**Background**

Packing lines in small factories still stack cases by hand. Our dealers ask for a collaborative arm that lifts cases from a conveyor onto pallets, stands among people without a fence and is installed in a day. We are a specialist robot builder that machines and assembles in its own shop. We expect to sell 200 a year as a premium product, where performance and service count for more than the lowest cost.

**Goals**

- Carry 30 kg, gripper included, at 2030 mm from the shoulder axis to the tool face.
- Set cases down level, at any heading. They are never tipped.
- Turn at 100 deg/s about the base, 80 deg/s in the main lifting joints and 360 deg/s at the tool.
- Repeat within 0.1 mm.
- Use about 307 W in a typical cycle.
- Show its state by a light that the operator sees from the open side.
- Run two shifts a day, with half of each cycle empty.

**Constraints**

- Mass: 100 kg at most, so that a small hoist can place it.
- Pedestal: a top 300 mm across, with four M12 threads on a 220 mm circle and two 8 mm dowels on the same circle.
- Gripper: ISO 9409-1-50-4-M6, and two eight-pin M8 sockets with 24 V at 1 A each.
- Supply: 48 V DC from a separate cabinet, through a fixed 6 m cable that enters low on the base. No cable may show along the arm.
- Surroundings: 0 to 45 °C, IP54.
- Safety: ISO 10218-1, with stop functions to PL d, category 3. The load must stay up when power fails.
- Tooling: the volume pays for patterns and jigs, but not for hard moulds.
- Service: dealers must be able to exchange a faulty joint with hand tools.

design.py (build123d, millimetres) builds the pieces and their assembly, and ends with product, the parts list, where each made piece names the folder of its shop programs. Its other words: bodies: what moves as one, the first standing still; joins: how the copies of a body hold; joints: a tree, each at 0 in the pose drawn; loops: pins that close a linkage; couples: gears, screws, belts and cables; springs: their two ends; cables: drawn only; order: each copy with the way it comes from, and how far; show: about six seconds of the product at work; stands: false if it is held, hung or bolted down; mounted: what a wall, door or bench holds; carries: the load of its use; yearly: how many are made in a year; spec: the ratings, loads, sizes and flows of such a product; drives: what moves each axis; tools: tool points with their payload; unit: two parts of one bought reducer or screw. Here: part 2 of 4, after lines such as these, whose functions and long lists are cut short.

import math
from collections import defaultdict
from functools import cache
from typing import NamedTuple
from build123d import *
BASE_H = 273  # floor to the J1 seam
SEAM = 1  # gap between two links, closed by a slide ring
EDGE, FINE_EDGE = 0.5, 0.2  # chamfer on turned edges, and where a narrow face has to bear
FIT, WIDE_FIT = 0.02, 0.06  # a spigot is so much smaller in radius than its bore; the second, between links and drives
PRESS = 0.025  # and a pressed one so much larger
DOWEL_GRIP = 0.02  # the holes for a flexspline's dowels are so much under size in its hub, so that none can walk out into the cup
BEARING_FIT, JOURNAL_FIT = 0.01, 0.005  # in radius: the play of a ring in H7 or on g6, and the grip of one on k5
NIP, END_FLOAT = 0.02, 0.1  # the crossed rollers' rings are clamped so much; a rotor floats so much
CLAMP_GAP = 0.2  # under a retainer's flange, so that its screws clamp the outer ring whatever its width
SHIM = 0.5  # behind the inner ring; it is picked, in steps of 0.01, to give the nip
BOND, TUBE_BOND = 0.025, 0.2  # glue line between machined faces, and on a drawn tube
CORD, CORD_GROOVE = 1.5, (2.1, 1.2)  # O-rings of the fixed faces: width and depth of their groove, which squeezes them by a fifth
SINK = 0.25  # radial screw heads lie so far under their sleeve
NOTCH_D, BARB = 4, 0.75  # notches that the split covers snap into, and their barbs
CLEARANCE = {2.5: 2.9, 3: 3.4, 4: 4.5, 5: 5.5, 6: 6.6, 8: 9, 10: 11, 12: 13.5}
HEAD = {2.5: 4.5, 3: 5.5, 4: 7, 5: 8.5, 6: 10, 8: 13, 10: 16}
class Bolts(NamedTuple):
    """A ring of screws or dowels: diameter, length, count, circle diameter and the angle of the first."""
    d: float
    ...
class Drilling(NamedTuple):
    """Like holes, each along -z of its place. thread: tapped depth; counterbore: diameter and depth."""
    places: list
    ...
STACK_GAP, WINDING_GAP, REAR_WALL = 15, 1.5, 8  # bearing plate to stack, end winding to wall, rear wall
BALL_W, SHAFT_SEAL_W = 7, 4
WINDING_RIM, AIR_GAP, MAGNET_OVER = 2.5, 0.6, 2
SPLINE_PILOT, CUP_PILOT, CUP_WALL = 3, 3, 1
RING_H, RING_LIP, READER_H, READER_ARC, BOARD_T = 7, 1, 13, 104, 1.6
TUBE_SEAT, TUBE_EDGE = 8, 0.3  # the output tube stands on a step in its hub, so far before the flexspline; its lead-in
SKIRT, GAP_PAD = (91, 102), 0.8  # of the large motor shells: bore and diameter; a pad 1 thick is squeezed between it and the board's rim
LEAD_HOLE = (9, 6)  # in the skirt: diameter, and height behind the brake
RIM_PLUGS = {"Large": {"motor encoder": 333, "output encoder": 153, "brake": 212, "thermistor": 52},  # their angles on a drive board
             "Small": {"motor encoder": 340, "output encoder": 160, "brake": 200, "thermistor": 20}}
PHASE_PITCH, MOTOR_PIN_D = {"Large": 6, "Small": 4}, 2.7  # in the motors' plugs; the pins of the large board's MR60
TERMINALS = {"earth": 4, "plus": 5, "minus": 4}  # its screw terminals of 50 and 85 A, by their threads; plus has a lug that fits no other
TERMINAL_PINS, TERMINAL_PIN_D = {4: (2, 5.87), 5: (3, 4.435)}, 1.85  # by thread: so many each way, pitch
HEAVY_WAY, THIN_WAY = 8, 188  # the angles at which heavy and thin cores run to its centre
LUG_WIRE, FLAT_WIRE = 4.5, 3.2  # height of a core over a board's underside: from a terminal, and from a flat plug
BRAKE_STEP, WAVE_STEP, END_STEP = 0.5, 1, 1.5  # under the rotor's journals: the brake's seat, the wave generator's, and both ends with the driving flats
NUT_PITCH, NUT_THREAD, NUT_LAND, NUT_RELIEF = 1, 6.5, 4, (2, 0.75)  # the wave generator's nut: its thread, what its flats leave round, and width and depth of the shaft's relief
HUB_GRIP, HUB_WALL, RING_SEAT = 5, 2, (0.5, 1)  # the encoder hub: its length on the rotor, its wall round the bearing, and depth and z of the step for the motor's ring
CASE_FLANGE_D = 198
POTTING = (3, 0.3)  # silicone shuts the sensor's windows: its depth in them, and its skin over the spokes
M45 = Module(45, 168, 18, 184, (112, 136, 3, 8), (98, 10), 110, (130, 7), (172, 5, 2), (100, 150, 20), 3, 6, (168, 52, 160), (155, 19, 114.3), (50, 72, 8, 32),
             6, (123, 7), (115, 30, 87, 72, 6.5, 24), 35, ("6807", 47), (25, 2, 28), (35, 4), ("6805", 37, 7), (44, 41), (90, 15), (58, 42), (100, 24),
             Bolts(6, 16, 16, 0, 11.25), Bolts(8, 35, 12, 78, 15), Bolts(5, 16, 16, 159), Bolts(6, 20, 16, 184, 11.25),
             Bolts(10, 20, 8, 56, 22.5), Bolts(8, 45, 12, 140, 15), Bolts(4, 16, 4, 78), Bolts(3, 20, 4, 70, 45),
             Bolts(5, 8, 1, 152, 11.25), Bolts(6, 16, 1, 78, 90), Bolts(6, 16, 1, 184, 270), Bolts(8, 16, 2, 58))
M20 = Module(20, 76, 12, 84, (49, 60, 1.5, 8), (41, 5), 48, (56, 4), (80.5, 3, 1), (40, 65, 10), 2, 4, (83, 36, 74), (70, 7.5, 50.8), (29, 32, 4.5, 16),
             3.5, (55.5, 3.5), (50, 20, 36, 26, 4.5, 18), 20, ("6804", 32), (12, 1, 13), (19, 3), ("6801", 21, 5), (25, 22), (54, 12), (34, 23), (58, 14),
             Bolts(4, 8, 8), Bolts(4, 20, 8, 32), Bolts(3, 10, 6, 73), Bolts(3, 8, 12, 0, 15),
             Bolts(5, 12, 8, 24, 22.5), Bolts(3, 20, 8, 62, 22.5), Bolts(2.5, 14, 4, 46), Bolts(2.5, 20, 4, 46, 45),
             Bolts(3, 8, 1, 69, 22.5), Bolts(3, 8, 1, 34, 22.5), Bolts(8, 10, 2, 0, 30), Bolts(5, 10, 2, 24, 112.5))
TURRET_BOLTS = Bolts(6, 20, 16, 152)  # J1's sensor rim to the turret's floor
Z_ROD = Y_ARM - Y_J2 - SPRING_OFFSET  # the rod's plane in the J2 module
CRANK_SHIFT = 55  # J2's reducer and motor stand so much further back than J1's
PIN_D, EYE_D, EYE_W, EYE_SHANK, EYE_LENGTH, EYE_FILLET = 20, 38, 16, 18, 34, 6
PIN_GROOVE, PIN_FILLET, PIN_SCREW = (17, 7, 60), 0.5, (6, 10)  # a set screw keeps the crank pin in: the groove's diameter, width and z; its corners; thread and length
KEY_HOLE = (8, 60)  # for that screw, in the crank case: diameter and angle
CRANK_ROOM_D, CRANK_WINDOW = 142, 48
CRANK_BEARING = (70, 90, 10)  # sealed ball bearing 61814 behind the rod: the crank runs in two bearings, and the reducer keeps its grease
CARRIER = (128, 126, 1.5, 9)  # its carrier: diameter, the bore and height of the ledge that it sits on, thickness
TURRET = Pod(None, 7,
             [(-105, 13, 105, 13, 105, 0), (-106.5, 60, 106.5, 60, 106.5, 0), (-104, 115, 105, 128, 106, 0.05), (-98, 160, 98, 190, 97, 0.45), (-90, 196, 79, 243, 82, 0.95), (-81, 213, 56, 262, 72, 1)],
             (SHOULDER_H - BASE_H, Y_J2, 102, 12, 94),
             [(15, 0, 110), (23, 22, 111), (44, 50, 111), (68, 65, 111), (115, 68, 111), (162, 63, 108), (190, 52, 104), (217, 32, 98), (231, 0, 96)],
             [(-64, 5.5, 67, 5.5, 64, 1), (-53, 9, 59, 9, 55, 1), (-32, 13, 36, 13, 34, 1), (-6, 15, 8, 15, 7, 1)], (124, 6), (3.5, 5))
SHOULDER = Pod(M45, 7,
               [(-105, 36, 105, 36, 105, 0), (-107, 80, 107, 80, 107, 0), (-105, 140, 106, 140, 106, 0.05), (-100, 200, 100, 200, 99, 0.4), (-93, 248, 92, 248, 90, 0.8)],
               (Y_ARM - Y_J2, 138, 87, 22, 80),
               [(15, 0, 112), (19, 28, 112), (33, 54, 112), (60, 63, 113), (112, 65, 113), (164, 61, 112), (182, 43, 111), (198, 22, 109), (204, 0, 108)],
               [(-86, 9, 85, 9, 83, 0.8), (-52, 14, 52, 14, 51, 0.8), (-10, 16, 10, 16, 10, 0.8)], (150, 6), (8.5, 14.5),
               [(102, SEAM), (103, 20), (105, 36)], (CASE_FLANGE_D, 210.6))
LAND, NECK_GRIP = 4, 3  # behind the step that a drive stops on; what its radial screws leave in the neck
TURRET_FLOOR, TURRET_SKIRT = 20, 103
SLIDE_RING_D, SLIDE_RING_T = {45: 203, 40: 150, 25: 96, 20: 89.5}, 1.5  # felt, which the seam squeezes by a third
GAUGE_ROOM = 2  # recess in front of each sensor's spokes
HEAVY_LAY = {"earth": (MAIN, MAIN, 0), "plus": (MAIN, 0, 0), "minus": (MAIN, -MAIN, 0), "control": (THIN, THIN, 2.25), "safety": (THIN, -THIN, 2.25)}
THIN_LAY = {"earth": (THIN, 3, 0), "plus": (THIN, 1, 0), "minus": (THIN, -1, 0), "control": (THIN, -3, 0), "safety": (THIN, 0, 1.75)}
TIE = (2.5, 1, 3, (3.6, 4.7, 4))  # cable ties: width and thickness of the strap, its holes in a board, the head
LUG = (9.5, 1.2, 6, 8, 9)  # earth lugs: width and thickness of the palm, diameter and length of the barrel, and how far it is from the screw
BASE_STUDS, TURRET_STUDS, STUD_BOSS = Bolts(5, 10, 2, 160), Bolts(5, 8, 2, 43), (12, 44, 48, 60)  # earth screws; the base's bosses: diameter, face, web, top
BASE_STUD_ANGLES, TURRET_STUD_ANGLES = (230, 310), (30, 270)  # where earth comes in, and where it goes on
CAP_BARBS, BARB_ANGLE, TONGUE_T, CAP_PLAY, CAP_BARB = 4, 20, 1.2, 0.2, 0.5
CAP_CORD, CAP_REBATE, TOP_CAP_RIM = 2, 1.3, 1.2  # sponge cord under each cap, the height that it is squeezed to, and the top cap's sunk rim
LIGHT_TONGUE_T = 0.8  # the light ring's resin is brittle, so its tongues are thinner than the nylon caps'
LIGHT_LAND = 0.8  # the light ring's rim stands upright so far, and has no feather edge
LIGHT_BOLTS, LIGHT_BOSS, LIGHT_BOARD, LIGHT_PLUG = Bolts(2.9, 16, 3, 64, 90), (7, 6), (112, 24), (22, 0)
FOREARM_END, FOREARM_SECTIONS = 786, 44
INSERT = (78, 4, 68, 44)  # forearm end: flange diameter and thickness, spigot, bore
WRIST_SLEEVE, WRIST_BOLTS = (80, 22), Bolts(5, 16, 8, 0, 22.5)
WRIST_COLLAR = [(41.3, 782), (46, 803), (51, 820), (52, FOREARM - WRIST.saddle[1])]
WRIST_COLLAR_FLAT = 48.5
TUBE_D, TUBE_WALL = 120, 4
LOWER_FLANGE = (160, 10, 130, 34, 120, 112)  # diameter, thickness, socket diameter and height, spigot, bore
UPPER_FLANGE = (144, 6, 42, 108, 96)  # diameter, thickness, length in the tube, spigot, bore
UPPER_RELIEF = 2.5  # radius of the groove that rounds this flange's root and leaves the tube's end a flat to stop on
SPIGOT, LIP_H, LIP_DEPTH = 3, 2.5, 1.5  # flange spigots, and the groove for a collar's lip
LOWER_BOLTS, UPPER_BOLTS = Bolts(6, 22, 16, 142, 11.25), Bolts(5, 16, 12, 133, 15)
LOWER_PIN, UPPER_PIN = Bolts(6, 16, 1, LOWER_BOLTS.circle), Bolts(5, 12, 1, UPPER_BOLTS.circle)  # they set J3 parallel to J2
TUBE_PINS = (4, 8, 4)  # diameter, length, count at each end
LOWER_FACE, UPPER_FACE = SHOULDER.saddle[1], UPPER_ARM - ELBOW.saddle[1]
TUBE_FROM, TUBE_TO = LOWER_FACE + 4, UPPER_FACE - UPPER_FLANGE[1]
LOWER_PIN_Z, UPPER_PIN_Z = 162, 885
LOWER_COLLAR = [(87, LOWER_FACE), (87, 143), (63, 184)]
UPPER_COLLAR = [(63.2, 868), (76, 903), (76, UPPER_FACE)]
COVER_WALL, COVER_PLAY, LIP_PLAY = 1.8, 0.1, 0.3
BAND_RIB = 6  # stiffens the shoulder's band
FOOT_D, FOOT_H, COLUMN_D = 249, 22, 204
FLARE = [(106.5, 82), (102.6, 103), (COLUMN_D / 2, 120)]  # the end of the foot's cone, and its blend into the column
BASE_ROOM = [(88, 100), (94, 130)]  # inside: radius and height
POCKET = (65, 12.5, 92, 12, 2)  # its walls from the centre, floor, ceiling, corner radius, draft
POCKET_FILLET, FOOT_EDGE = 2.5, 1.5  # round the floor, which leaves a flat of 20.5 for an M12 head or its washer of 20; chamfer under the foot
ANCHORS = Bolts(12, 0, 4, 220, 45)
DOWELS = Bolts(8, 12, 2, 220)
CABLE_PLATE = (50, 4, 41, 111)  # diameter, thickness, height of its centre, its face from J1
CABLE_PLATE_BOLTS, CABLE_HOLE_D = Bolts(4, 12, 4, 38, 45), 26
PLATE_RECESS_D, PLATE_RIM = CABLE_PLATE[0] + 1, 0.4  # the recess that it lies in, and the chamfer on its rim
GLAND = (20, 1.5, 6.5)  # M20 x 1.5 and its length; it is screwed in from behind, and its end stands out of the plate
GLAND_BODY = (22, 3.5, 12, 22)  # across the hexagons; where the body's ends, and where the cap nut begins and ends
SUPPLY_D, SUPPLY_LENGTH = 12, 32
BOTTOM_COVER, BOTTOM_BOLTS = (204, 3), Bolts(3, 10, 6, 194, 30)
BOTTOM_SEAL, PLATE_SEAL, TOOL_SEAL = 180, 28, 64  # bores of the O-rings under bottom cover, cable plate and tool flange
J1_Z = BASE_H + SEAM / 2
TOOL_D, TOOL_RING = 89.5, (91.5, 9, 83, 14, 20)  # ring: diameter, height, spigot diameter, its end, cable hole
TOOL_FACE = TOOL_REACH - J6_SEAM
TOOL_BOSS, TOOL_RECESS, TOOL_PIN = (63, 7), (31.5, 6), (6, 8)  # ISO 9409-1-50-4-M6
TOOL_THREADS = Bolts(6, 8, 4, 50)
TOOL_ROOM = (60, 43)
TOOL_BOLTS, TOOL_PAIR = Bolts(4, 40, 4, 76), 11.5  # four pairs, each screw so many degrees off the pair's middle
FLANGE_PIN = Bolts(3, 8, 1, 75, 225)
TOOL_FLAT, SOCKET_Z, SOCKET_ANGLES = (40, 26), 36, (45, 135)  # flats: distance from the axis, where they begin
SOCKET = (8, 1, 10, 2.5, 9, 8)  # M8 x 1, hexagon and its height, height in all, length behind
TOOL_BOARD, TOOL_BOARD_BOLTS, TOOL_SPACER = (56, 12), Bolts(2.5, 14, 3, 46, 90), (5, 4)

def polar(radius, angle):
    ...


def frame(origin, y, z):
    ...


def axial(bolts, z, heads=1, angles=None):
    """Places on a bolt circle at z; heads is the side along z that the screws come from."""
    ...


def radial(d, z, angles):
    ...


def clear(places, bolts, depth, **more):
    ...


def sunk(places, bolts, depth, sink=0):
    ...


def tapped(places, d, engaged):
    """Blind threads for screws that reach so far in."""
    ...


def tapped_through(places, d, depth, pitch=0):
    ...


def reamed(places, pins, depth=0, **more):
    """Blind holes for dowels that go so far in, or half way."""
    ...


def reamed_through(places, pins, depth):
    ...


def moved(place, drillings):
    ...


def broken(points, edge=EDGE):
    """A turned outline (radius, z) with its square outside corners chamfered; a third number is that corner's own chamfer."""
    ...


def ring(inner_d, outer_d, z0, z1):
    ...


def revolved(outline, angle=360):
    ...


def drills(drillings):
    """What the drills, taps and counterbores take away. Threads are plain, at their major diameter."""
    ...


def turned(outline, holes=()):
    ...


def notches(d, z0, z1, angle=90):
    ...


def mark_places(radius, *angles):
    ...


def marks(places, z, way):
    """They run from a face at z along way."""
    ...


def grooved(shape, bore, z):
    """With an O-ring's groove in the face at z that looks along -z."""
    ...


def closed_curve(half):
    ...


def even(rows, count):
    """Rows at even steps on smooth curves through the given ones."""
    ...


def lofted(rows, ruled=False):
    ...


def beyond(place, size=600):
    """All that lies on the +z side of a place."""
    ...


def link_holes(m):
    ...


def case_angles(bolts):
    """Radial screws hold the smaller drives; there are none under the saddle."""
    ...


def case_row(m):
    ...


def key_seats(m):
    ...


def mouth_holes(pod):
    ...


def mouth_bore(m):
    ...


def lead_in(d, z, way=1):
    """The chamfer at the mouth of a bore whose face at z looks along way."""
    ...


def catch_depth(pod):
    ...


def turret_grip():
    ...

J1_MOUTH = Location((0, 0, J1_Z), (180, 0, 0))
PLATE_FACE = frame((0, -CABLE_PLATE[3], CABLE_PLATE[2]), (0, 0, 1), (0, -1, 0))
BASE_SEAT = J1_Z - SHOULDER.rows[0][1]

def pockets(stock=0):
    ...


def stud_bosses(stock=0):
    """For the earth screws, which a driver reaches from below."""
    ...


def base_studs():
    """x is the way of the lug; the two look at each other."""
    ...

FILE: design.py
def base_skin():
    top = BASE_H - SEAM / 2
    with BuildPart() as skin:
        with BuildSketch(Plane.XZ):
            with BuildLine():
                Polyline((0, top), (0, 0), (FOOT_D / 2, 0), (FOOT_D / 2, FOOT_H), FLARE[0])
                ThreePointArc(*FLARE)
                Polyline(FLARE[2], (COLUMN_D / 2, top - 20), (TURRET_SKIRT, top), (0, top))
            make_face()
        revolve(axis=Axis.Z)
    return skin.part


def base_room():
    (low, z0), (high, z1) = BASE_ROOM
    under = J1_Z - M45.case[1]
    return [(0, -1), (low, -1), (low, z0), (high + 2, z1), (high + 2, under), (0, under)]


def recess_rim(out, above, steps=12):
    """Half of the curve in which the cable plate's recess meets the foot's cone, moved out and up; z from the plate's face."""
    (top_r, top), points = FLARE[0], []
    for k in range(steps + 1):
        angle = 180 * k / steps - 90
        x, y = polar(PLATE_RECESS_D / 2, angle)
        cone = FOOT_D / 2 - (FOOT_D / 2 - top_r) * max(CABLE_PLATE[2] + y - FOOT_H, 0) / (top - FOOT_H)
        points.append(Vector(*polar(PLATE_RECESS_D / 2 + out, angle), math.sqrt(cone ** 2 - x ** 2) - CABLE_PLATE[3] + above))
    return points


def base_holes():
    cover_d, cover_t = BOTTOM_COVER
    seat = Pos(0, 0, -CABLE_PLATE[1])
    return [*moved(J1_MOUTH, mouth_holes(SHOULDER)),
            clear(axial(ANCHORS, POCKET[1]), ANCHORS, POCKET[1], countersink=CLEARANCE[ANCHORS.d] + 2 * EDGE),
            Drilling(axial(DOWELS, 0, -1), DOWELS.d, DOWELS.length, reamed=True),
            tapped(axial(BOTTOM_BOLTS, cover_t + EDGE, -1), BOTTOM_BOLTS.d, BOTTOM_BOLTS.length - cover_t),
            tapped(base_studs(), BASE_STUDS.d, BASE_STUDS.length - LUG[1]),
            *moved(PLATE_FACE * seat, [tapped(axial(CABLE_PLATE_BOLTS, 0), CABLE_PLATE_BOLTS.d, CABLE_PLATE_BOLTS.length - 3),
                                       Drilling([Location()], CABLE_HOLE_D, CABLE_PLATE[3] - BASE_ROOM[0][0], True)])]


def make_base():
    with BuildPart() as base:
        add(base_skin())
        chamfer(base.faces().sort_by(Axis.Z)[0].edges(), FOOT_EDGE)
        add(pockets(), mode=Mode.SUBTRACT)
        add(revolved(base_room()), mode=Mode.SUBTRACT)
        add(stud_bosses())
        add(J1_MOUTH * revolved(mouth_bore(M45)), mode=Mode.SUBTRACT)
        add(revolved(lead_in(M45.case[0], BASE_SEAT)), mode=Mode.SUBTRACT)
        add(revolved(ring(0, CASE_FLANGE_D + 1, BASE_SEAT, BASE_H)), mode=Mode.SUBTRACT)
        add(revolved(ring(0, BOTTOM_COVER[0] + 1, -1, BOTTOM_COVER[1] + EDGE)), mode=Mode.SUBTRACT)
        add(PLATE_FACE * revolved(ring(0, PLATE_RECESS_D, -CABLE_PLATE[1], 20)), mode=Mode.SUBTRACT)
        add(PLATE_FACE * Solid.make_loft([closed_curve(recess_rim(out, out - PLATE_RIM)) for out in (-EDGE, 2 * EDGE + PLATE_RIM)], ruled=True), mode=Mode.SUBTRACT)
        add(drills(base_holes()), mode=Mode.SUBTRACT)
    return grooved(base.part, BOTTOM_SEAL, BOTTOM_COVER[1] + EDGE)


def bottom_cover():
    return ring(0, BOTTOM_COVER[0], 0, BOTTOM_COVER[1]), [sunk(axial(BOTTOM_BOLTS, 0, -1), BOTTOM_BOLTS, BOTTOM_COVER[1])]


def make_bottom_cover():
    return turned(*bottom_cover())


def cable_plate():
    d, t = CABLE_PLATE[:2]
    return broken(ring(0, d, -t, 0)), [clear(axial(CABLE_PLATE_BOLTS, 0), CABLE_PLATE_BOLTS, t, counterbore=(8, 1)), tapped_through([Location()], GLAND[0], t, GLAND[1])]


def make_cable_plate():
    return grooved(turned(*cable_plate()), PLATE_SEAL, -CABLE_PLATE[1])


def make_gland():
    """z from the face that it bears on."""
    (d, _, length), (across, body, nut, top), bore = GLAND, GLAND_BODY, SUPPLY_D / 2
    with BuildPart() as gland:
        add(revolved(broken(ring(0, d, -length, top + 2), 0.8)))
        for z0, z1 in ((0, body), (nut, top)):
            add(hexagon_socket(across, z1, z1 - z0))
        add(revolved([(0, -length), (bore + 0.3, -length), (bore + 0.3, nut), (bore - 0.2, nut + 1), (bore - 0.2, top + 2), (0, top + 2)]), mode=Mode.SUBTRACT)
    return gland.part


def make_supply_cable():
    return turned(ring(0, SUPPLY_D, -GLAND[2], SUPPLY_LENGTH - GLAND[2]))


# ================================================================ upper arm
def tube_pins(d, z):
    return radial(d, z, Bolts(0, 0, TUBE_PINS[2], 0, 45).angles)


def pin_holes(d, z, depth):
    return Drilling(tube_pins(d, z), TUBE_PINS[0] + 0.1, depth, True)


def arm_tube():
    return ring(TUBE_D - 2 * TUBE_WALL, TUBE_D, TUBE_FROM, TUBE_TO), [pin_holes(TUBE_D, z, TUBE_WALL) for z in (LOWER_PIN_Z, UPPER_PIN_Z)]


def make_arm_tube():
    return turned(*arm_tube())


def lower_flange():
    d, t, socket_d, socket_h, spigot, bore = LOWER_FLANGE
    z, seat = LOWER_FACE, TUBE_D / 2 + TUBE_BOND
    outline = [(bore / 2, z - SPIGOT), (spigot / 2 - WIDE_FIT, z - SPIGOT), (spigot / 2 - WIDE_FIT, z), (d / 2 - LIP_DEPTH, z), (d / 2 - LIP_DEPTH, z + LIP_H), (d / 2, z + LIP_H, 0), (d / 2, z + t),
               (socket_d / 2, z + t), (socket_d / 2, z + socket_h), (seat, z + socket_h), (seat, TUBE_FROM), (bore / 2, TUBE_FROM)]
    return broken(outline), [clear(axial(LOWER_BOLTS, z + t), LOWER_BOLTS, t), reamed_through(axial(LOWER_PIN, z, -1), LOWER_PIN, t),
                             pin_holes(socket_d, LOWER_PIN_Z, (socket_d - TUBE_D) / 2)]


def make_lower_flange():
    with BuildPart() as flange:
        add(turned(*lower_flange()))
        add(notches(LOWER_FLANGE[0], LOWER_FACE - 1, LOWER_FACE + LOWER_FLANGE[1] + 1), mode=Mode.SUBTRACT)
    return flange.part


def upper_flange():
    d, t, length, spigot, bore = UPPER_FLANGE
    z, seat = UPPER_FACE, TUBE_D / 2 - TUBE_WALL - TUBE_BOND
    outline = [(bore / 2, z - t - length), (seat, z - t - length), (seat, z - t), (d / 2, z - t), (d / 2, z - LIP_H, 0), (d / 2 - LIP_DEPTH, z - LIP_H), (d / 2 - LIP_DEPTH, z),
               (spigot / 2 - WIDE_FIT, z), (spigot / 2 - WIDE_FIT, z + SPIGOT), (bore / 2, z + SPIGOT)]
    return broken(outline), [clear(axial(UPPER_BOLTS, z - t, -1), UPPER_BOLTS, t), reamed_through(axial(UPPER_PIN, z), UPPER_PIN, t), pin_holes(2 * seat, UPPER_PIN_Z, seat - bore / 2)]


def make_upper_flange():
    with BuildPart() as flange:
        add(turned(*upper_flange()))
        with BuildSketch(Plane.XZ), Locations((TUBE_D / 2 - TUBE_WALL - UPPER_RELIEF, TUBE_TO)):
            SlotOverall(4 * UPPER_RELIEF, 2 * UPPER_RELIEF, align=(Align.MIN, Align.MAX))
        revolve(axis=Axis.Z, mode=Mode.SUBTRACT)
        add(notches(UPPER_FLANGE[0], TUBE_TO - 1, UPPER_FACE + 1), mode=Mode.SUBTRACT)
    return flange.part


# ================================================================ covers
def half_cover(outline, seat_d, z0, z1, nicks=()):
    """The +x half of a split cover. A barb at each end snaps into a notch of the seat."""
    with BuildPart() as half:
        add(Rot(0, 0, -90) * revolved(outline, 180))
        reach = math.sqrt((NOTCH_D / 2) ** 2 - BARB ** 2) - 0.2
        for side in (1, -1):
            with BuildSketch(Plane.XY.offset(z0)):
                Polygon(*[(x, side * (seat_d / 2 + y)) for x, y in ((0, 0.6), (0, 0.1), (reach / 2, -BARB), (reach, -BARB), (reach, 0.6))[::side]], align=None)
            extrude(amount=z1 - z0)
        if nicks:
            add(nicks, mode=Mode.SUBTRACT)
    return half.part


def make_band(pod, clip):
    """Half of the cover over a joint's screws. The clip snaps on; the filler, without barbs, lies under the saddle."""
    m, seat = pod.module, pod.neck[0] / 2 + COVER_PLAY
    start, end = (m.z_case if m.case_bolts.circle else m.z_retainer), pod.band[-1][1]
    sleeve = m.sleeve_d / 2 + 0.6
    front = max(pod.band[0][0] - COVER_WALL - 0.2, sleeve)
    rib = [(front, SEAM + BAND_RIB), (sleeve, SEAM + BAND_RIB), (sleeve, SEAM)] if front > sleeve + COVER_WALL else [(front, SEAM)]
    outline = [*pod.band, (seat, end), (seat, start), (min(front, seat), start - 1), *rib]
    nicks = [] if m.large else marks(mark_places(pod.band[0][0], 0), SEAM, 1)
    return half_cover(outline, pod.neck[0], start + 1, end - 1, nicks) if clip else revolved(outline, 180)

def make_lower_collar():
    d, t = LOWER_FLANGE[:2]
    z, top, seat = LOWER_FACE, LOWER_COLLAR[-1][1], d / 2 + COVER_PLAY
    lip = seat - LIP_DEPTH
    inner = [(TUBE_D / 2 + 0.2, top), (TUBE_D / 2 + 0.2, top - 2), (seat - 1.6, z + t + 6), (seat, z + t), (seat, z + LIP_H - LIP_PLAY), (lip, z + LIP_H - LIP_PLAY), (lip, z)]
    return half_cover(LOWER_COLLAR + inner, d, z + LIP_H + 0.5, z + t, marks(mark_places(LOWER_COLLAR[0][0], 90, 270), z, 1))


def make_upper_collar():
    d, t = UPPER_FLANGE[:2]
    z, low, seat = UPPER_FACE, UPPER_COLLAR[0][1], d / 2 + COVER_PLAY
    lip = seat - LIP_DEPTH
    inner = [(lip, z), (lip, z - LIP_H + LIP_PLAY), (seat, z - LIP_H + LIP_PLAY), (seat, z - t - 4), (TUBE_D / 2 + 0.2, low + 1), (TUBE_D / 2 + 0.2, low)]
    return half_cover(UPPER_COLLAR + inner, d, z - t, z - LIP_H - 0.3, marks(mark_places(UPPER_COLLAR[-1][0], 90, 270), z, -1))


def make_wrist_collar():
    (r0, low), (r1, z1), _, (_, top) = WRIST_COLLAR
    seat, lip = WRIST_SLEEVE[0] / 2 + COVER_PLAY, FOREARM_END + INSERT[1] + LIP_PLAY
    inner = [(seat, top), (seat, top - 5), (r1, top - 5), (r1 - COVER_WALL - 0.4, z1), (seat, lip + 3), (INSERT[2] / 2 + 2, lip + 3), (INSERT[2] / 2 + 2, lip), (seat, lip), (seat, low)]
    with BuildPart() as half:
        add(half_cover(WRIST_COLLAR + inner, WRIST_SLEEVE[0], top - 5, top))
        for side in (1, -1):  # a flat on each side
            add(beyond(frame((0, side * WRIST_COLLAR_FLAT, top - 8), (0, side * 0.12, 1), (0, side, -0.12))), mode=Mode.SUBTRACT)
    return half.part


def end_row(pod, above=0):
    y0, z0, y1, z1, half, shield = pod.rows[-1]
    length = math.hypot(y1 - y0, z1 - z0) / 2
    return -length, above, length, above, half, shield


def cap_cord_bore(pod):
    return pod.opening[0] + 2


def snap_cap(pod, dome, tongue_t=TONGUE_T):
    """A hollow dome on an end face. Four tongues snap behind the housing's lip, and let go when the cap is prised; four pilots between them centre it."""
    r, catch, (edge, middle) = pod.opening[0] / 2 - CAP_PLAY, catch_depth(pod), pod.cap_room
    root, tip, rebate = edge + 0.8, r + CAP_PLAY + CAP_BARB, cap_cord_bore(pod) / 2 + 1.2 * CAP_CORD
    tongue = revolved([(r - tongue_t, root), (r, root), (r, -catch), (tip, -catch - 0.4), (tip, -catch - 0.6), (r - 0.4, -catch - 2.6), (r - tongue_t, -catch - 2.6)], BARB_ANGLE)
    pilot = revolved([(r - TONGUE_T, root), (r, root), (r, 1 - catch), (r - 0.4, -catch), (r - TONGUE_T, -catch)], 2 * BARB_ANGLE)
    with BuildPart() as cap:
        add(dome)
        add(revolved([(0, -1), (rebate, -1), (rebate, CAP_REBATE), (r + 0.7, CAP_REBATE), (r + 0.7, edge), (0, middle)]), mode=Mode.SUBTRACT)
        with PolarLocations(0, CAP_BARBS, -BARB_ANGLE / 2):
            add(tongue)
        with PolarLocations(0, CAP_BARBS, 180 / CAP_BARBS - BARB_ANGLE):
            add(pilot)
    return cap.part


def make_cap(pod):
    with BuildPart() as dome:
        add(lofted([end_row(pod), pod.dome[0]], ruled=True))
        add(lofted(even(pod.dome, 5)))
    return snap_cap(pod, dome.part)


def top_cap_foot(play=0):
    """The top cap stands so deep in the light ring."""
    y0, top, y1, _, half, shield = TURRET.dome[1]
    return lofted([(y0 - play, z, y1 + play, z, half + play, shield) for z in (top - TOP_CAP_RIM, top + play)], ruled=True)


def make_light_ring():
    (d, reach), top = LIGHT_BOSS, TURRET.dome[1][1]
    with BuildPart() as lens:
        add(lofted([end_row(TURRET), end_row(TURRET, LIGHT_LAND)], ruled=True))
        add(lofted([end_row(TURRET, LIGHT_LAND), *TURRET.dome[:2]]))
    with BuildPart() as light:
        add(snap_cap(TURRET, lens.part, LIGHT_TONGUE_T))
        with Locations(*axial(LIGHT_BOLTS, 0)):  # posts for the board, with pockets for the top cap's bosses
            add(revolved(ring(0, d + 4, -reach, top - 1)))
        add(top_cap_foot(CAP_PLAY), mode=Mode.SUBTRACT)
        add(drills([Drilling(axial(LIGHT_BOLTS, top), 3.2, top + reach, True, counterbore=(d + 0.6, top + CAP_PLAY))]), mode=Mode.SUBTRACT)
    return light.part


def make_top_cap():
    with BuildPart() as cap:
        add([top_cap_foot(), lofted(even(TURRET.dome[1:], 5))])
        with Locations(*axial(LIGHT_BOLTS, 0)):
            add(revolved(ring(0, LIGHT_BOSS[0], 0, TURRET.dome[1][1] + 1)))
        add(drills([Drilling(axial(LIGHT_BOLTS, 0, -1), 2.3, LIGHT_BOLTS.length - LIGHT_BOSS[1] - 0.5)]), mode=Mode.SUBTRACT)
    return cap.part


def make_cord(bore, cord=CORD):
    with BuildPart() as seal:
        Torus((bore + cord) / 2, cord / 2)
    return seal.part


def grommet_outline(d, length):
    """Pressed into a hole of d, down to its flange: from that flange to the bore."""
    r = d / 2 + 0.15
    return [(r + 0.6, 0.6), (r + 0.6, 0), (r, 0), (r, 0.5 - length), (r - 0.5, -length), (r - 1.5, -length)]


def lay_size(lay):
    """Its width, and how far it reaches under and over the middle of its row."""
    return 2 * max(x + d / 2 for d, x, _ in lay.values()), max(d / 2 for d, _, _ in lay.values()), max(up + d / 2 for d, _, up in lay.values())


def make_grommet(d, length, lay, offset=0):
    """Its web grips the harness in a slot."""
    outline, web, (width, under, over) = grommet_outline(d, length), 1.2, lay_size(lay)
    with BuildPart() as grommet:
        add(revolved([(0, 0.6), *outline, (outline[-1][0], -web), (0, -web)]))
        with BuildSketch(), Locations((0, offset + (over - under) / 2)):
            RectangleRounded(width, under + over, 0.9 * under)
        extrude(amount=web, both=True, mode=Mode.SUBTRACT)
    return grommet.part


def make_board_grommet(m):
    """It is open, so that the cores twist over their whole length from tie to tie."""
    outline = grommet_outline(m.board[1], 2.5)
    return turned([*outline, (outline[-1][0], 0.6)])


def slide_ring(m):
    return ring(m.sleeve_d + 0.4, SLIDE_RING_D[m.size], 0, SLIDE_RING_T), []


def make_slide_ring(m):
    return turned(*slide_ring(m))


# ================================================================ tool end
def tool_angles():
    return [a + side * TOOL_PAIR for a in TOOL_BOLTS.angles for side in (-1, 1)]


def tool_screws():
    return axial(TOOL_BOLTS, TOOL_BOSS[1] + 6 - TOOL_FACE, -1, tool_angles())


def tool_ring():
    d, height, spigot, end, hole = TOOL_RING
    m, room = M20, M20.windows[1] / 2 + 1
    outline = [(hole / 2, -end), (spigot / 2 - WIDE_FIT, -end), (spigot / 2 - WIDE_FIT, -height), (d / 2, -height), (d / 2, -3), (TOOL_D / 2, -2), (TOOL_D / 2, 0), (m.sleeve_d / 2, 0),
               (m.sleeve_d / 2, m.rim_w), (m.rim_d / 2, m.rim_w), (m.rim_d / 2, 0), (room, 0), (room, -GAUGE_ROOM), (hole / 2, -GAUGE_ROOM)]
    return broken(outline), [tapped(axial(TOOL_BOLTS, -end, -1, tool_angles()), TOOL_BOLTS.d, 8),
                             tapped_through(axial(TOOL_BOARD_BOLTS, -end, -1), TOOL_BOARD_BOLTS.d, end - GAUGE_ROOM), reamed(axial(FLANGE_PIN, -end, -1), FLANGE_PIN), *link_holes(m)]


def tool_mark():
    """J6's zero, in line with the flange's dowel hole."""
    return mark_places(TOOL_D / 2, SOCKET_ANGLES[0])


def make_tool_ring():
    with BuildPart() as holder:
        add(grooved(turned(*tool_ring()), TOOL_SEAL, -TOOL_RING[3]))
        add(marks(tool_mark(), 0, -1), mode=Mode.SUBTRACT)
    return holder.part


def sockets():
    return radial(2 * TOOL_FLAT[0], -SOCKET_Z, SOCKET_ANGLES)


def tool_flange():
    _, start, spigot, seat, _ = TOOL_RING
    (boss_d, boss), (recess_d, recess), (room_d, room) = TOOL_BOSS, TOOL_RECESS, TOOL_ROOM
    face = -TOOL_FACE
    outline = [(0, face + recess), (recess_d / 2, face + recess), (recess_d / 2, face), (boss_d / 2 - FIT, face), (boss_d / 2 - FIT, face + boss), (TOOL_D / 2, face + boss, 1.5),
               (TOOL_D / 2, -start - 0.2), (spigot / 2, -start - 0.2), (spigot / 2, -seat), (room_d / 2, -seat), (room_d / 2, -room), (0, -room)]
    return broken(outline), [clear(axial(TOOL_BOLTS, face + boss, -1, tool_angles()), TOOL_BOLTS, TOOL_FACE - boss - seat, counterbore=(7.5, 6)),
                             tapped(axial(TOOL_THREADS, face, -1), TOOL_THREADS.d, TOOL_THREADS.length),
                             Drilling(axial(TOOL_THREADS, face, -1, [SOCKET_ANGLES[0]]), *TOOL_PIN, reamed=True), reamed(axial(FLANGE_PIN, -seat), FLANGE_PIN),
                             tapped_through(sockets(), SOCKET[0], TOOL_FLAT[0] - room_d / 2 + 0.3, SOCKET[1])]


def make_tool_flange():
    with BuildPart() as flange:
        add(turned(*tool_flange()))
        with PolarLocations(TOOL_FLAT[0], 2, SOCKET_ANGLES[0], 2 * (SOCKET_ANGLES[1] - SOCKET_ANGLES[0])), Locations((0, 0, -TOOL_FLAT[1])):
            Box(10, TOOL_D / 2, TOOL_FACE, align=(Align.MIN, Align.CENTER, Align.MAX), mode=Mode.SUBTRACT)
    return flange.part


def make_tool_socket():
    thread, _, across, nut, height, length = SOCKET
    with BuildPart() as socket:
        add(revolved(broken(ring(0, thread, -length, height))))
        with BuildSketch():
            RegularPolygon(across / 2, 6, major_radius=False)
        extrude(amount=nut)
        with Locations((0, 0, height)):
            Hole(thread / 2 - 1.2, 4)
    return socket.part


class Plug(NamedTuple):
    """A keyed and latched header that lies flat on a drive board, or a screw terminal: the middle of its contacts, the angle that its mouth
    faces, and where its wires leave the mating plug or the lug."""
    at: tuple
    facing: float
    reach: float = 7
    height: float = BOARD_T + 2.2  # from the board's underside


def inward(radius, angle, *more):
    return Plug(polar(radius, angle), angle + 180, *more)


def plugs(m):
    """All that are joined after the drive is in its housing lie on top, under the cap's opening. Link faces the rim, and onward the bore."""
    rim, flat = {name: Plug(polar(m.board[0] / 2 - 6.5, angle), angle) for name, angle in RIM_PLUGS[m.grade].items()}, (10.5, FLAT_WIRE)
    if not m.large:
        return {**rim, "link": Plug((0, 10.5), 90, *flat), "link safety": Plug((13.6, 2.5), 90), "onward": Plug((0, -24), 90, *flat), "onward safety": Plug((-13.6, 5.2), 270),
                "motor": Plug((0, -19.6), 270, 10.5, -1.6), "sensor": inward(15.5, 338)}
    for core, side in zip(TERMINALS, (1, 0, -1)):
        rim |= {f"link {core}": Plug((12 * side, 25), 90, 5, LUG_WIRE), f"onward {core}": inward(39, HEAVY_WAY + 20 * side, 5, LUG_WIRE)}
    return {**rim, "link control": Plug((-23, 9.5), 90, 8.5, FLAT_WIRE), "link safety": Plug((-34.5, 8.8), 90), "onward": inward(29, THIN_WAY, *flat), "onward safety": inward(44, THIN_WAY),
            "motor": Plug((0, -16.5), 270, 28, BOARD_T + 4.2), "sensor": inward(20, 130), "light": inward(19, 55)}


def ties(m):
    """Here the harness is tied to a drive board, so that neither twist nor pull reaches a crimp. Each with the width that its two holes leave."""
    heavy, thin, reach = lay_size(HEAVY_LAY)[0], lay_size(THIN_LAY)[0], TIE[0] / 2
    if m.large:
        return {"heavy": (inward(15.5, HEAVY_WAY, reach, LUG_WIRE), heavy), "onward": (inward(15.5, THIN_WAY, reach, FLAT_WIRE), thin)}
    return {"link": (Plug((0, 25), 90, reach, FLAT_WIRE), thin), "onward": (inward(9.5, 270, reach, FLAT_WIRE), thin)}


def on_board(plug):
    """y is the way that its wires leave."""
    return Pos(*plug.at) * Rot(0, 0, plug.facing - 90)


def plug_frame(plug):
    return Pos(0, 0, plug.height) * on_board(plug)


def tie_holes(m):
    return [on_board(tie) * Pos(side * (width + TIE[1]) / 2, 0) for tie, width in ties(m).values() for side in (1, -1)]


def make_tie(width, top):
    """Drawn tight round the cores and the board between its holes; z from the board's underside."""
    strap, t, _, (across, along, high) = TIE
    with BuildPart() as tie:
        with BuildSketch(Plane.XZ), Locations((0, top / 2)):
            RectangleRounded(width + 2 * t, top + 2 * t, t)
            Rectangle(width, top, mode=Mode.SUBTRACT)
        extrude(amount=strap / 2, both=True)
        with Locations((-width / 2, 0, BOARD_T + EDGE)):
            Box(across, along, high, align=(Align.MAX, Align.CENTER, Align.MIN))
    return tie.part


def make_board(size, bolts, holes=()):
    """holes: the diameter and the places of each further kind."""
    with BuildPart() as board:
        with BuildSketch():
            Circle(size[0] / 2)
            Circle(size[1] / 2, mode=Mode.SUBTRACT)
            with PolarLocations(bolts.circle / 2, bolts.count, bolts.start):
                Circle((2.7 if bolts.d < 2.9 else 3.2) / 2, mode=Mode.SUBTRACT)
            for d, places in holes:
                with Locations(*places):
                    Circle(d / 2, mode=Mode.SUBTRACT)
        extrude(amount=BOARD_T)
    return board.part


def make_drive_board(m):
    holes, where = [(TIE[2], tie_holes(m))], plugs(m)
    if m.large:
        holes.append((MOTOR_PIN_D, [on_board(where["motor"]) * p for p in GridLocations(PHASE_PITCH[m.grade], 0, 3, 1)]))
        for core, thread in TERMINALS.items():
            count, pitch = TERMINAL_PINS[thread]
            holes.append((TERMINAL_PIN_D, [on_board(where[f"{side} {core}"]) * p for side in ("link", "onward") for p in GridLocations(pitch, pitch, count, count)]))
    return make_board(m.board, m.board_bolts, holes)


# ================================================================ pieces of a drive, in its module's z
def sensor(m):
    """A spoked disc: its hub is screwed to the output, its rim to the next link. The rated torque shears the spokes by 10 to 27 MPa."""
    rim, spigot, bore, top = m.rim_d / 2 - WIDE_FIT, m.bearing[0] / 2 - BEARING_FIT, m.tube[0] / 2, m.z_bearing + m.pilot
    (recess_d, recess), bolts = m.recess, m.link_bolts
    outline = [(recess_d / 2, 0), (rim, 0), (rim, m.rim_w), (m.neck_d / 2, m.rim_w), (m.neck_d / 2, m.z_bearing + NIP), (spigot, m.z_bearing + NIP), (spigot, top), (bore, top), (bore, recess, 1.5),
               (recess_d / 2, recess)]
    holes = [clear(axial(m.hub_bolts, recess, -1), m.hub_bolts, top - recess), reamed_through(axial(m.hub_pin, top), m.hub_pin, top - recess),
             reamed(axial(m.link_pin, 0, -1), m.link_pin),
             tapped(radial(m.rim_d, (m.rim_w + SEAM / 2) / 2, bolts.angles), bolts.d, bolts.length - (m.sleeve_d - m.rim_d) / 2 + SINK)]
    if m is M45:
        holes += [clear(axial(TURRET_BOLTS, m.rim_w), TURRET_BOLTS, m.rim_w, counterbore=(11, m.rim_w - turret_grip())), tapped(turret_studs(), TURRET_STUDS.d, TURRET_STUDS.length - LUG[1])]
    return broken(outline), holes


def turret_studs():
    """The turret has no drive board, and is earthed through J2's sensor. x is the way of the lug."""
    return [Rot(0, 0, a) * Location((TURRET_STUDS.circle / 2, 0, M45.recess[1]), (180, 0, 0)) for a in TURRET_STUD_ANGLES]


def window(m):
    """One window between two spokes: mean radius, width, and the angles of its round ends."""
    inner, outer, spoke, count = m.windows
    radius, width = (inner + outer) / 4, (outer - inner) / 2
    margin = math.degrees(math.asin((spoke + width) / 2 / radius))
    return radius, width, margin, 360 / count - margin


def windows(m, z0, z1):
    """All of them, from z0 to z1."""
    radius, width, start, end = window(m)
    with BuildPart() as one:
        with BuildSketch(Plane.XY.offset(z0)):
            SlotArc(Edge.make_circle(radius, start_angle=start, end_angle=end), width)
        extrude(amount=z1 - z0)
    return [place * one.part for place in PolarLocations(0, m.windows[3])]


def make_sensor(m):
    openings = windows(m, 0, m.rim_w + m.spoke_fillet)
    with BuildPart() as disc:
        add(turned(*sensor(m)))
        if m.spoke_fillet:
            fillet(disc.edges().filter_by(GeomType.CIRCLE).sort_by_distance((m.neck_d / 2, 0, m.rim_w))[0], m.spoke_fillet)
        add(openings, mode=Mode.SUBTRACT)
    return disc.part


def make_potting(m):
    (depth, skin), (inner, outer, _, _) = POTTING, m.windows
    plugs = windows(m, m.rim_w - depth, m.rim_w)
    with BuildPart() as silicone:
        add(revolved(ring(max(inner - 0.5, m.neck_d + 2 * m.spoke_fillet), outer + 0.5, m.rim_w, m.rim_w + skin)))
        add(plugs)
    return silicone.part


def retainer(m):
    (d, t, _), back = m.retainer, m.z_case - CLAMP_GAP
    outline = [(m.seal[0] / 2, m.z_retainer), (d / 2, m.z_retainer, 0.2), (d / 2, back), (m.bearing[1] / 2 - FIT, back), (m.bearing[1] / 2 - FIT, m.z_bearing + NIP),
               (m.seal[0] / 2, m.z_bearing + NIP)]
    return broken(outline), [sunk(axial(m.retainer_bolts, m.z_retainer, -1), m.retainer_bolts, t - CLAMP_GAP)]


def make_retainer(m):
    return turned(*retainer(m))


def hub_ends(m, shift=0):
    """What hub and crankshaft share: from the bore to the inner ring's shoulder, and from the flexspline's pilot to the step that the output tube stands on."""
    plug, start, spigot, cup = m.bearing[0] / 2 - BEARING_FIT, m.z_bearing + m.pilot, m.cup[3] / 2 - FIT, m.z_cup + shift
    seat, bore, shoulder = m.tube[0] / 2 + BOND, m.tube[0] / 2 - m.tube[1], m.z_shoulder + SHIM
    return ([(bore, start), (plug, start), (plug, shoulder), (m.neck_d / 2, shoulder)],
            [(spigot, cup), (spigot, cup + CUP_PILOT), (seat, cup + CUP_PILOT), (seat, cup - TUBE_SEAT), (bore, cup - TUBE_SEAT, FINE_EDGE)])


def cup_screws(m, z):
    """In the small sizes the dowels stand in two places of the screws' ring."""
    return axial(m.cup_bolts, z, angles=[a for a in m.cup_bolts.angles if a not in m.cup_pins.angles])


def cup_pin_holes(m, z):
    """The flexspline comes with pilot holes. It is screwed on, the holes are reamed through both, and the two are marked and stay a pair."""
    return reamed(axial(m.cup_pins, z), m.cup_pins)._replace(d=m.cup_pins.d - DOWEL_GRIP)


def output_hub(m):
    (front, rear), start = hub_ends(m), m.z_bearing + m.pilot
    holes = [tapped_through(axial(m.hub_bolts, start, -1), m.hub_bolts.d, m.z_cup - start), tapped_through(cup_screws(m, m.z_cup), m.cup_bolts.d, m.z_cup - start),
             cup_pin_holes(m, m.z_cup), reamed(axial(m.hub_pin, start, -1), m.hub_pin)]
    return broken([*front, (m.neck_d / 2, m.z_cup), *rear]), holes


def make_output_hub(m):
    return turned(*output_hub(m))


def make_shim(m):
    return make_sleeve(m.bearing[0] + 0.1, m.neck_d, SHIM)


def crank_wall():
    """Where the crank's room ends and the carrier of its rear bearing begins."""
    return M45.z_cup + CRANK_SHIFT - CARRIER[3]


def gear_case(m, shift=0):
    """With a shift it is J2's crank case."""
    front, step, rear = m.case[0] / 2 - WIDE_FIT, m.case[1], m.case[2] / 2
    seat, room, cup, bore = m.z_spline + shift, m.seal[0] / 2 + 1, m.spline[2] / 2 + 1.5, m.bearing[1] / 2 + BEARING_FIT
    if m.case_bolts.circle:
        face = SHOULDER.rows[0][1]
        outside = [(CASE_FLANGE_D / 2, m.z_case), (CASE_FLANGE_D / 2, face), (front, face)]
        fixing = [clear(axial(m.case_bolts, m.z_case, -1), m.case_bolts, face - m.z_case, counterbore=(11, m.case_bolts.d + EDGE)),
                  reamed_through(axial(m.case_pins, m.z_case, -1), m.case_pins, face - m.z_case)]
    else:
        outside = [(front, m.z_case)]
        fixing = [tapped(radial(m.case[0], case_row(m), case_angles(m.case_bolts)), m.case_bolts.d, m.case_bolts.length - NECK_GRIP)]
    if shift:
        cup, wall = CARRIER[0] / 2, crank_wall()
        within = [(cup, wall + CARRIER[2]), (CARRIER[1] / 2, wall + CARRIER[2]), (CARRIER[1] / 2, wall), (CRANK_ROOM_D / 2, wall), (CRANK_ROOM_D / 2, m.z_shoulder)]
    else:
        within = [(cup, m.z_shoulder + 2), (room, m.z_shoulder + 2), (room, m.z_shoulder)] if room > cup + 1 else [(cup, m.z_shoulder)]
    outline = [(bore, m.z_case), *outside, (front, step), (rear, step), (rear, seat + SPLINE_PILOT), (m.spline[0] / 2, seat + SPLINE_PILOT), (m.spline[0] / 2, seat), (cup, seat),
               *within, (bore, m.z_shoulder)]
    return broken(outline), [*fixing, tapped(axial(m.retainer_bolts, m.z_case, -1), m.retainer_bolts.d, m.retainer_bolts.length - m.retainer[1]),
                             tapped(axial(m.spline_bolts, seat), m.spline_bolts.d, m.spline_bolts.length - m.spline[1] - m.plate - m.shell[1])]


def make_gear_case(m):
    with BuildPart() as case:
        add(turned(*gear_case(m)))
        if not m.case_bolts.circle:
            add(key_seats(m), mode=Mode.SUBTRACT)
    return case.part


def crank_window():
    return Z_ROD - EYE_W / 2 - 2, Z_ROD + EYE_W / 2 + 2


def key_hole():
    return Drilling(radial(M45.case[2], PIN_GROOVE[2], [KEY_HOLE[1]]), KEY_HOLE[0], (M45.case[2] - CRANK_ROOM_D) / 2, True)


def make_crank_case():
    z0, z1 = crank_window()
    with BuildPart() as case:
        add(turned(*gear_case(M45, CRANK_SHIFT)))
        with Locations((0, CRANK_WINDOW, z0)):  # the rod swings in this window
            Box(CASE_FLANGE_D, CASE_FLANGE_D / 2, z1 - z0, align=(Align.CENTER, Align.MIN, Align.MIN), mode=Mode.SUBTRACT)
        add(notches(CASE_FLANGE_D, M45.z_case - 1, SHOULDER.rows[0][1] + 1, 0), mode=Mode.SUBTRACT)
        add(drills([key_hole()]), mode=Mode.SUBTRACT)
    return case.part


def seal_carrier():
    """It holds the crank's sealed rear bearing, whose outer ring is free to slide."""
    (d, ledge, height, width), bore, z = CARRIER, CRANK_BEARING[1] / 2 + BEARING_FIT, crank_wall()
    return broken([(bore, z), (ledge / 2 - 0.2, z), (ledge / 2 - 0.2, z + height), (d / 2 + PRESS, z + height), (d / 2 + PRESS, z + width), (bore, z + width)]), []


def make_seal_carrier():
    return turned(*seal_carrier())


def shaft_seal_d(m):
    return {35: 42, 20: 26}[m.journal]  # seals G35x42x4 and G20x26x4


def shell_pilot(m):
    """The motor shell reaches so far over the bearing plate, on the diameter that the circular spline has."""
    return m.plate / 2


def bearing_plate(m):
    z, rear, seat, boss = m.z_plate, m.case[2] / 2, m.z_plate + SHAFT_SEAL_W + EDGE, m.ball_bearing[1] / 2 + 2.5
    bore, pilot, step = m.ball_bearing[1] / 2 + BEARING_FIT, m.spline[0] / 2 - BEARING_FIT, m.z_shell - shell_pilot(m) - CLAMP_GAP
    outline = [(shaft_seal_d(m) / 2, z), (m.spline[0] / 2, z), (m.spline[0] / 2, z - SPLINE_PILOT), (rear, z - SPLINE_PILOT), (rear, step), (pilot, step), (pilot, m.z_shell, 0.3),
               (boss, m.z_shell), (boss, seat + BALL_W), (bore, seat + BALL_W), (bore, seat), (shaft_seal_d(m) / 2, seat)]
    return broken(outline), [clear(axial(m.spline_bolts, m.z_shell), m.spline_bolts, m.plate)]


def make_bearing_plate(m):
    return turned(*bearing_plate(m))


def phase_leads(m):
    """The motor's three leads and its thermistor's: their diameter, that of their holes in the shell, and the holes' z and angles."""
    d, hole, pitch = (2.6, 4, 6) if m.large else (1.5, 2.5, 3.5)
    return d, hole, m.z_wall - hole / 2 - 1, [*(270 + side * math.degrees(pitch / (m.motor[0] / 2)) for side in (-1, 0, 1)), RIM_PLUGS[m.grade]["thermistor"]]


def make_lead_bush(m):
    d, hole, _, _ = phase_leads(m)
    return turned(ring(d, hole + 0.2, -5 if m.large else -4, 0.3))


def motor_shell(m):
    """The large ones have a skirt round the brake, which takes the drive board's heat to the case and the housing."""
    (d, flange), bore, end = m.shell, m.motor[0] / 2 + BOND, m.z_stack + m.motor[1]
    room, lip, front = m.motor[0] / 2 - WINDING_RIM + 1, shaft_seal_d(m) / 2 + 0.5, m.z_shell - shell_pilot(m)
    seat, floor, (inner, outer) = m.ball_bearing[1] / 2 + BEARING_FIT, m.z_wall + BALL_W + END_FLOAT, SKIRT
    skirt = [(outer / 2, m.z_brake), (outer / 2, m.z_board - GAP_PAD), (inner / 2, m.z_board - GAP_PAD), (inner / 2, m.z_brake)] if m.large else []
    outline = [(bore, m.z_shell), (m.spline[0] / 2, m.z_shell), (m.spline[0] / 2, front, 0.3), (m.case[2] / 2, front), (m.case[2] / 2, m.z_shell + flange), (d / 2, m.z_shell + flange),
               (d / 2, m.z_brake), *skirt, (lip, m.z_brake), (lip, floor), (seat, floor), (seat, m.z_wall), (room, m.z_wall), (room, end), (bore, end)]
    _, hole, z, angles = phase_leads(m)
    holes = [clear(axial(m.spline_bolts, m.z_shell + flange), m.spline_bolts, flange), tapped_through(axial(m.brake_bolts, m.z_brake), m.brake_bolts.d, REAR_WALL),
             Drilling(radial(d, z, angles), hole, d / 2 - room, True)]
    if m.large:
        holes.append(Drilling(radial(outer, m.z_rings + LEAD_HOLE[1], [a for a in RIM_PLUGS[m.grade].values() if a not in angles]), LEAD_HOLE[0], (outer - inner) / 2, True))
    return broken(outline), holes


def make_motor_shell(m):
    return turned(*motor_shell(m))


def wave_seat(m):
    """Its radius. It is ground with the journals, and the wave generator is pressed on, so that it runs true within 0.025."""
    return m.journal / 2 - WAVE_STEP + JOURNAL_FIT


def rotor_end(m):
    """The diameter of both: of the thread in front, and of the encoder hub's bore behind."""
    return m.journal - 2 * END_STEP


def rotor_thread(m):
    """From the shaft's front end to its relief."""
    return m.z_spline - NUT_THREAD + EDGE, m.z_spline + CLAMP_GAP - NUT_RELIEF[0]

def rotor_shaft(m):
    r, bore, drum = m.journal / 2, m.tube[2] / 2, m.motor[3] / 2 - BOND
    nose, seat, shoulder = r - BRAKE_STEP - BOND, m.z_plate + SHAFT_SEAL_W + EDGE + BALL_W, r + 1.5
    start, end, journal = m.z_stack - MAGNET_OVER, m.z_stack + m.motor[1] + MAGNET_OVER, r + JOURNAL_FIT
    (front, relief), stub, wave, rear = rotor_thread(m), rotor_end(m) / 2, m.z_spline + CLAMP_GAP, m.z_hub + HUB_GRIP - EDGE
    outline = [(bore, front), (stub, front, 0.7), (stub, relief, 0), (stub - NUT_RELIEF[1], relief), (stub - NUT_RELIEF[1], wave), (wave_seat(m), wave), (wave_seat(m), m.z_plate - 1),
               (journal, m.z_plate - 1, FINE_EDGE), (journal, seat), (shoulder, seat), (shoulder, start), (drum, start), (drum, end),
               (drum + 1.5, end, 0), (drum + 1.5, end + 2), (shoulder, end + 2), (shoulder, m.z_wall), (journal, m.z_wall), (journal, m.z_brake + 1), (nose, m.z_brake + 1), (nose, m.z_hub),
               (stub + PRESS, m.z_hub), (stub + PRESS, rear), (bore, rear)]
    web = drum - shoulder
    holes = [Drilling(axial(Bolts(0, 0, 8, drum + shoulder), end + 2), math.floor(web - 4), end + 2 - start, True)] if web > 8 else []  # they lighten the large rotors
    return broken(outline), holes


def rotor_flats(m):
    """From and to, for the wave generator and for the brake."""
    return (m.z_spline + CLAMP_GAP, m.z_plate - 1), (m.z_brake + 1, m.z_hub)


def flat(m, z0, z1, play=0):
    """What a driving flat takes off the shaft, and adds to the bore of a hub."""
    return Solid.make_box(m.journal / 2, 1.5, z1 - z0, Plane((-m.journal / 4, m.journal / 2 - END_STEP + play, z0)))


def make_rotor_shaft(m):
    with BuildPart() as shaft:
        add(turned(*rotor_shaft(m)))
        add([flat(m, z0, z1) for z0, z1 in rotor_flats(m)], mode=Mode.SUBTRACT)
    return shaft.part


def wave_nut(m):
    """z from the wave generator, which it clamps on the rotor's shoulder with 3 to 8 kN against a thrust of 0.5 kN at most. It goes on with
    thread locker, and its front end holds the seal on the output tube."""
    (seal_d, width), bore, r = m.tube_seal, rotor_end(m) / 2, m.nut[0] / 2
    front = -NUT_THREAD - width - EDGE
    return broken([(seal_d / 2, front), (r, front), (r, 0), (bore, 0), (bore, -NUT_THREAD), (seal_d / 2, -NUT_THREAD)]), []


def make_wave_nut(m):
    d, across = m.nut
    with BuildPart() as nut:
        add(turned(*wave_nut(m)))
        with PolarLocations(across / 2, 2), Locations((0, 0, -NUT_LAND)):  # flats for a spanner
            Box(d, d, d, align=(Align.MIN, Align.CENTER, Align.MAX), mode=Mode.SUBTRACT)
    return nut.part


def encoder_hub(m):
    """z from the back of the brake, inside which it is pressed on the rotor's end. It carries the motor's encoder ring and the output tube's bearing."""
    (step, z), (_, d, width), bore, end = RING_SEAT, m.tube_bearing, rotor_end(m) / 2, RING_H / 2
    r, seat, floor = d / 2 + HUB_WALL, d / 2 + BEARING_FIT, end - width
    return broken([(bore, floor - HUB_GRIP), (r, floor - HUB_GRIP), (r, z), (r - step, z), (r - step, end), (seat, end), (seat, floor), (bore, floor)], 0.3), []


def make_encoder_hub(m):
    return turned(*encoder_hub(m))


def output_tube(m):
    """Ground, for a lip seal runs on it and the ball bearing's inner ring slides. Its length, from the hub's step to the encoder ring's lip, sets
    that ring's air gap. When J1's crossed rollers tilt, it bends and puts 300 N on that bearing, which is rated 4.3 kN."""
    bore, r, z0, z1 = m.tube[0] / 2 - m.tube[1], m.tube[0] / 2 - BEARING_FIT, m.z_cup - TUBE_SEAT, m.z_rings + RING_H - RING_LIP
    return broken([(bore, z0, FINE_EDGE), (r, z0), (r, z1), (bore, z1, FINE_EDGE)], TUBE_EDGE), []


def make_output_tube(m):
    return turned(*output_tube(m))


# ================================================================ drive modules: bought pieces
def make_liner(m, shift=0):
    """It keeps the harness off the steel, from the sensor's recess to the tube's end."""
    d = m.tube[0] - 2 * m.tube[1] - 2 * BOND
    return turned(ring(d - m.tube[1] / 2, d, m.recess[1] - 0.5, m.z_rings + RING_H + shift + 0.5))


def make_roller_ring(m, outer):
    bore, d, width = m.bearing
    middle, z = (bore + d) / 4 + (0.2 if outer else -0.2), m.z_bearing
    race = [(middle, z), (middle, z + width / 4), (middle + width / 4, z + width / 2), (middle, z + 3 * width / 4), (middle, z + width)]
    edge = d / 2 if outer else bore / 2
    return turned(broken([(edge, z), *race, (edge, z + width)], 0.4))


def make_ball_ring(bore, d, width, outer):
    middle, edge, deep = bore / 2 + (d - bore) / 6 + (0.1 if outer else -0.1), (d if outer else bore) / 2, width / 7
    race = [(middle, 0), (middle, width / 2 - deep), (middle + deep, width / 2), (middle, width / 2 + deep), (middle, width)]
    return turned(broken([(edge, 0), *race, (edge, width)], 0.3))


def make_rotor_bearing_ring(m, outer):
    return make_ball_ring(m.journal, m.ball_bearing[1], BALL_W, outer)


def make_tube_bearing_ring(m, outer):
    return make_ball_ring(m.tube[0], *m.tube_bearing[1:], outer)


def make_lip_seal(bore, d, width):
    """As sold: its rubber is larger than its seat, and its lip smaller than its shaft. Its open side, which faces the grease, looks along +z."""
    r, outer = bore / 2 - 0.1, d / 2 + 0.1
    return turned([(r + 0.6, 0), (outer, 0), (outer, width), (outer - 1, width), (outer - 1, 1.2), (r + 1.2, 1.2), (r + 1.2, width - 0.5), (r + 0.6, width - 0.5), (r, 0.7 * width)])


def make_circular_spline(m):
    return turned(broken(ring(m.spline[2] + 0.4, m.spline[0], m.z_spline, m.z_plate)), [clear(axial(m.spline_bolts, m.z_plate), m.spline_bolts, m.spline[1])])


def make_flexspline(m):
    _, boss_d, boss, bore = m.cup
    r, z = m.spline[2] / 2 - 0.2, m.z_cup
    outline = [(bore / 2, z), (boss_d / 2, z), (boss_d / 2, z + 2.5), (r, z + 2.5), (r, m.z_plate - 1), (r - CUP_WALL, m.z_plate - 1), (r - CUP_WALL, z + 2.5 + CUP_WALL),
               (boss_d / 2, z + 2.5 + CUP_WALL), (boss_d / 2, z + boss), (bore / 2, z + boss)]
    return turned(broken(outline), [clear(cup_screws(m, z + boss), m.cup_bolts, boss), reamed_through(axial(m.cup_pins, z + boss), m.cup_pins, boss)])


def make_wave_generator(m):
    r, z0, z1 = m.spline[2] / 2 - CUP_WALL - 0.5, m.z_spline, m.z_plate - 1
    ball = 0.16 * r
    race = r - 0.8 * ball
    with BuildPart() as cam:
        add(revolved(broken(ring(m.journal - 2 * WAVE_STEP, 2 * r, z0, z1), 0.3)))
        add(flat(m, z0 + EDGE, z1 - EDGE, BOND))
        add(revolved(ring(2 * race - ball, 2 * race + ball, z0, z0 + 0.6 * ball)), mode=Mode.SUBTRACT)
        with Locations((0, 0, z0 + 0.6 * ball)), PolarLocations(race, 23):  # the balls of the flexible bearing
            Sphere(0.48 * ball)
    return cam.part


def make_stator(m):
    d, stack, bore, _, _, slots = m.motor
    with BuildPart() as laminations:
        add(revolved(ring(bore, d, m.z_stack, m.z_stack + stack)))
        with Locations((0, 0, m.z_stack + stack / 2)), PolarLocations(bore / 2, slots):
            Box(2.4, 1.2, stack, mode=Mode.SUBTRACT)
    return laminations.part


def make_windings(m):
    d, stack, bore, _, tall, slots = m.motor
    with BuildPart() as coils:
        for z0, z1, tip in ((m.z_stack - tall, m.z_stack, m.z_stack - tall), (m.z_stack + stack, m.z_stack + stack + tall, m.z_stack + stack + tall)):
            add(revolved(broken(ring(bore + 2.6, d - 2 * WINDING_RIM, z0, z1), 1)))
            with Locations((0, 0, tip)), PolarLocations((d + bore) / 4, slots):
                Box((d - bore) / 2, 1, 1.5 * tall, mode=Mode.SUBTRACT)
    return coils.part


def make_magnet_ring(m):
    _, stack, gap_d, bore, _, slots = m.motor
    with BuildPart() as rotor:
        add(revolved(ring(bore, gap_d - 2 * AIR_GAP, m.z_stack - MAGNET_OVER, m.z_stack + stack + MAGNET_OVER)))
        with Locations((0, 0, m.z_stack + stack / 2)), PolarLocations(gap_d / 2 - AIR_GAP, slots + 2 * (slots // 12)):
            Box(4, 0.6, stack + 2 * MAGNET_OVER, mode=Mode.SUBTRACT)
    return rotor.part


def brake_disc(m):
    """Its diameter, and z of its two linings; z from the brake's mounting face."""
    return m.brake_bolts.circle - 2.5 * m.brake_bolts.d, 2, 4.5


def brake_grip(m):
    return m.brake[1] - m.brake_bolts.d - EDGE


def make_brake_body(m):
    (d, length), (disc, z0, z1), hub = m.brake, brake_disc(m), m.journal / 2 + 3.5
    outline = [(hub, 0), (d / 2, 0), (d / 2, z0), (d / 2 - 0.8, z0), (d / 2 - 0.8, z1), (d / 2, z1), (d / 2, length), (hub, length), (hub, z1 + 0.2), (disc / 2 + 0.5, z1 + 0.2),
               (disc / 2 + 0.5, z0 - 0.2), (hub, z0 - 0.2)]
    return turned(broken(outline, 0.3), brake_holes(m))


def brake_holes(m):
    length = m.brake[1]
    return [clear(axial(m.brake_bolts, length), m.brake_bolts, length, counterbore=(HEAD[m.brake_bolts.d] + 0.6, length - brake_grip(m))),
            tapped(axial(m.board_bolts, length), m.board_bolts.d, m.board_bolts.length - READER_H - BOARD_T)]


def make_brake_rotor(m):
    (disc, z0, z1), r, end = brake_disc(m), m.journal / 2 - BRAKE_STEP, m.z_hub - m.z_brake - CLAMP_GAP
    with BuildPart() as rotor:
        add(revolved(broken([(r, 1), (r + 3.5, 1), (r + 3.5, z0), (disc / 2, z0), (disc / 2, z1), (r + 3.5, z1), (r + 3.5, end), (r, end)], 0.3)))
        add(flat(m, 1 + EDGE, end - EDGE, BOND))
    return rotor.part


def make_motor_encoder_ring(m):
    """z from the back of the brake. Its magnetic track lies in one plane with the output ring's."""
    (step, z), outer, inner = RING_SEAT, m.rings[0] / 2, m.rings[1] / 2 + 1
    r = m.tube_bearing[1] / 2 + HUB_WALL - step + BOND
    return turned(broken([(r, z), (outer, z), (outer, RING_H), (inner, RING_H), (inner, RING_H / 2), (r, RING_H / 2)], 0.3))


def make_output_encoder_ring(m):
    """Its lip rests on the output tube's end."""
    seat, bore, low, lip = m.tube[0] / 2 + BOND, m.tube[0] / 2 - m.tube[1], RING_H / 2 + 0.5, RING_H - RING_LIP
    return turned(broken([(seat, low), (m.rings[1] / 2, low), (m.rings[1] / 2, RING_H), (bore, RING_H), (bore, lip, 0), (seat, lip)], 0.3))
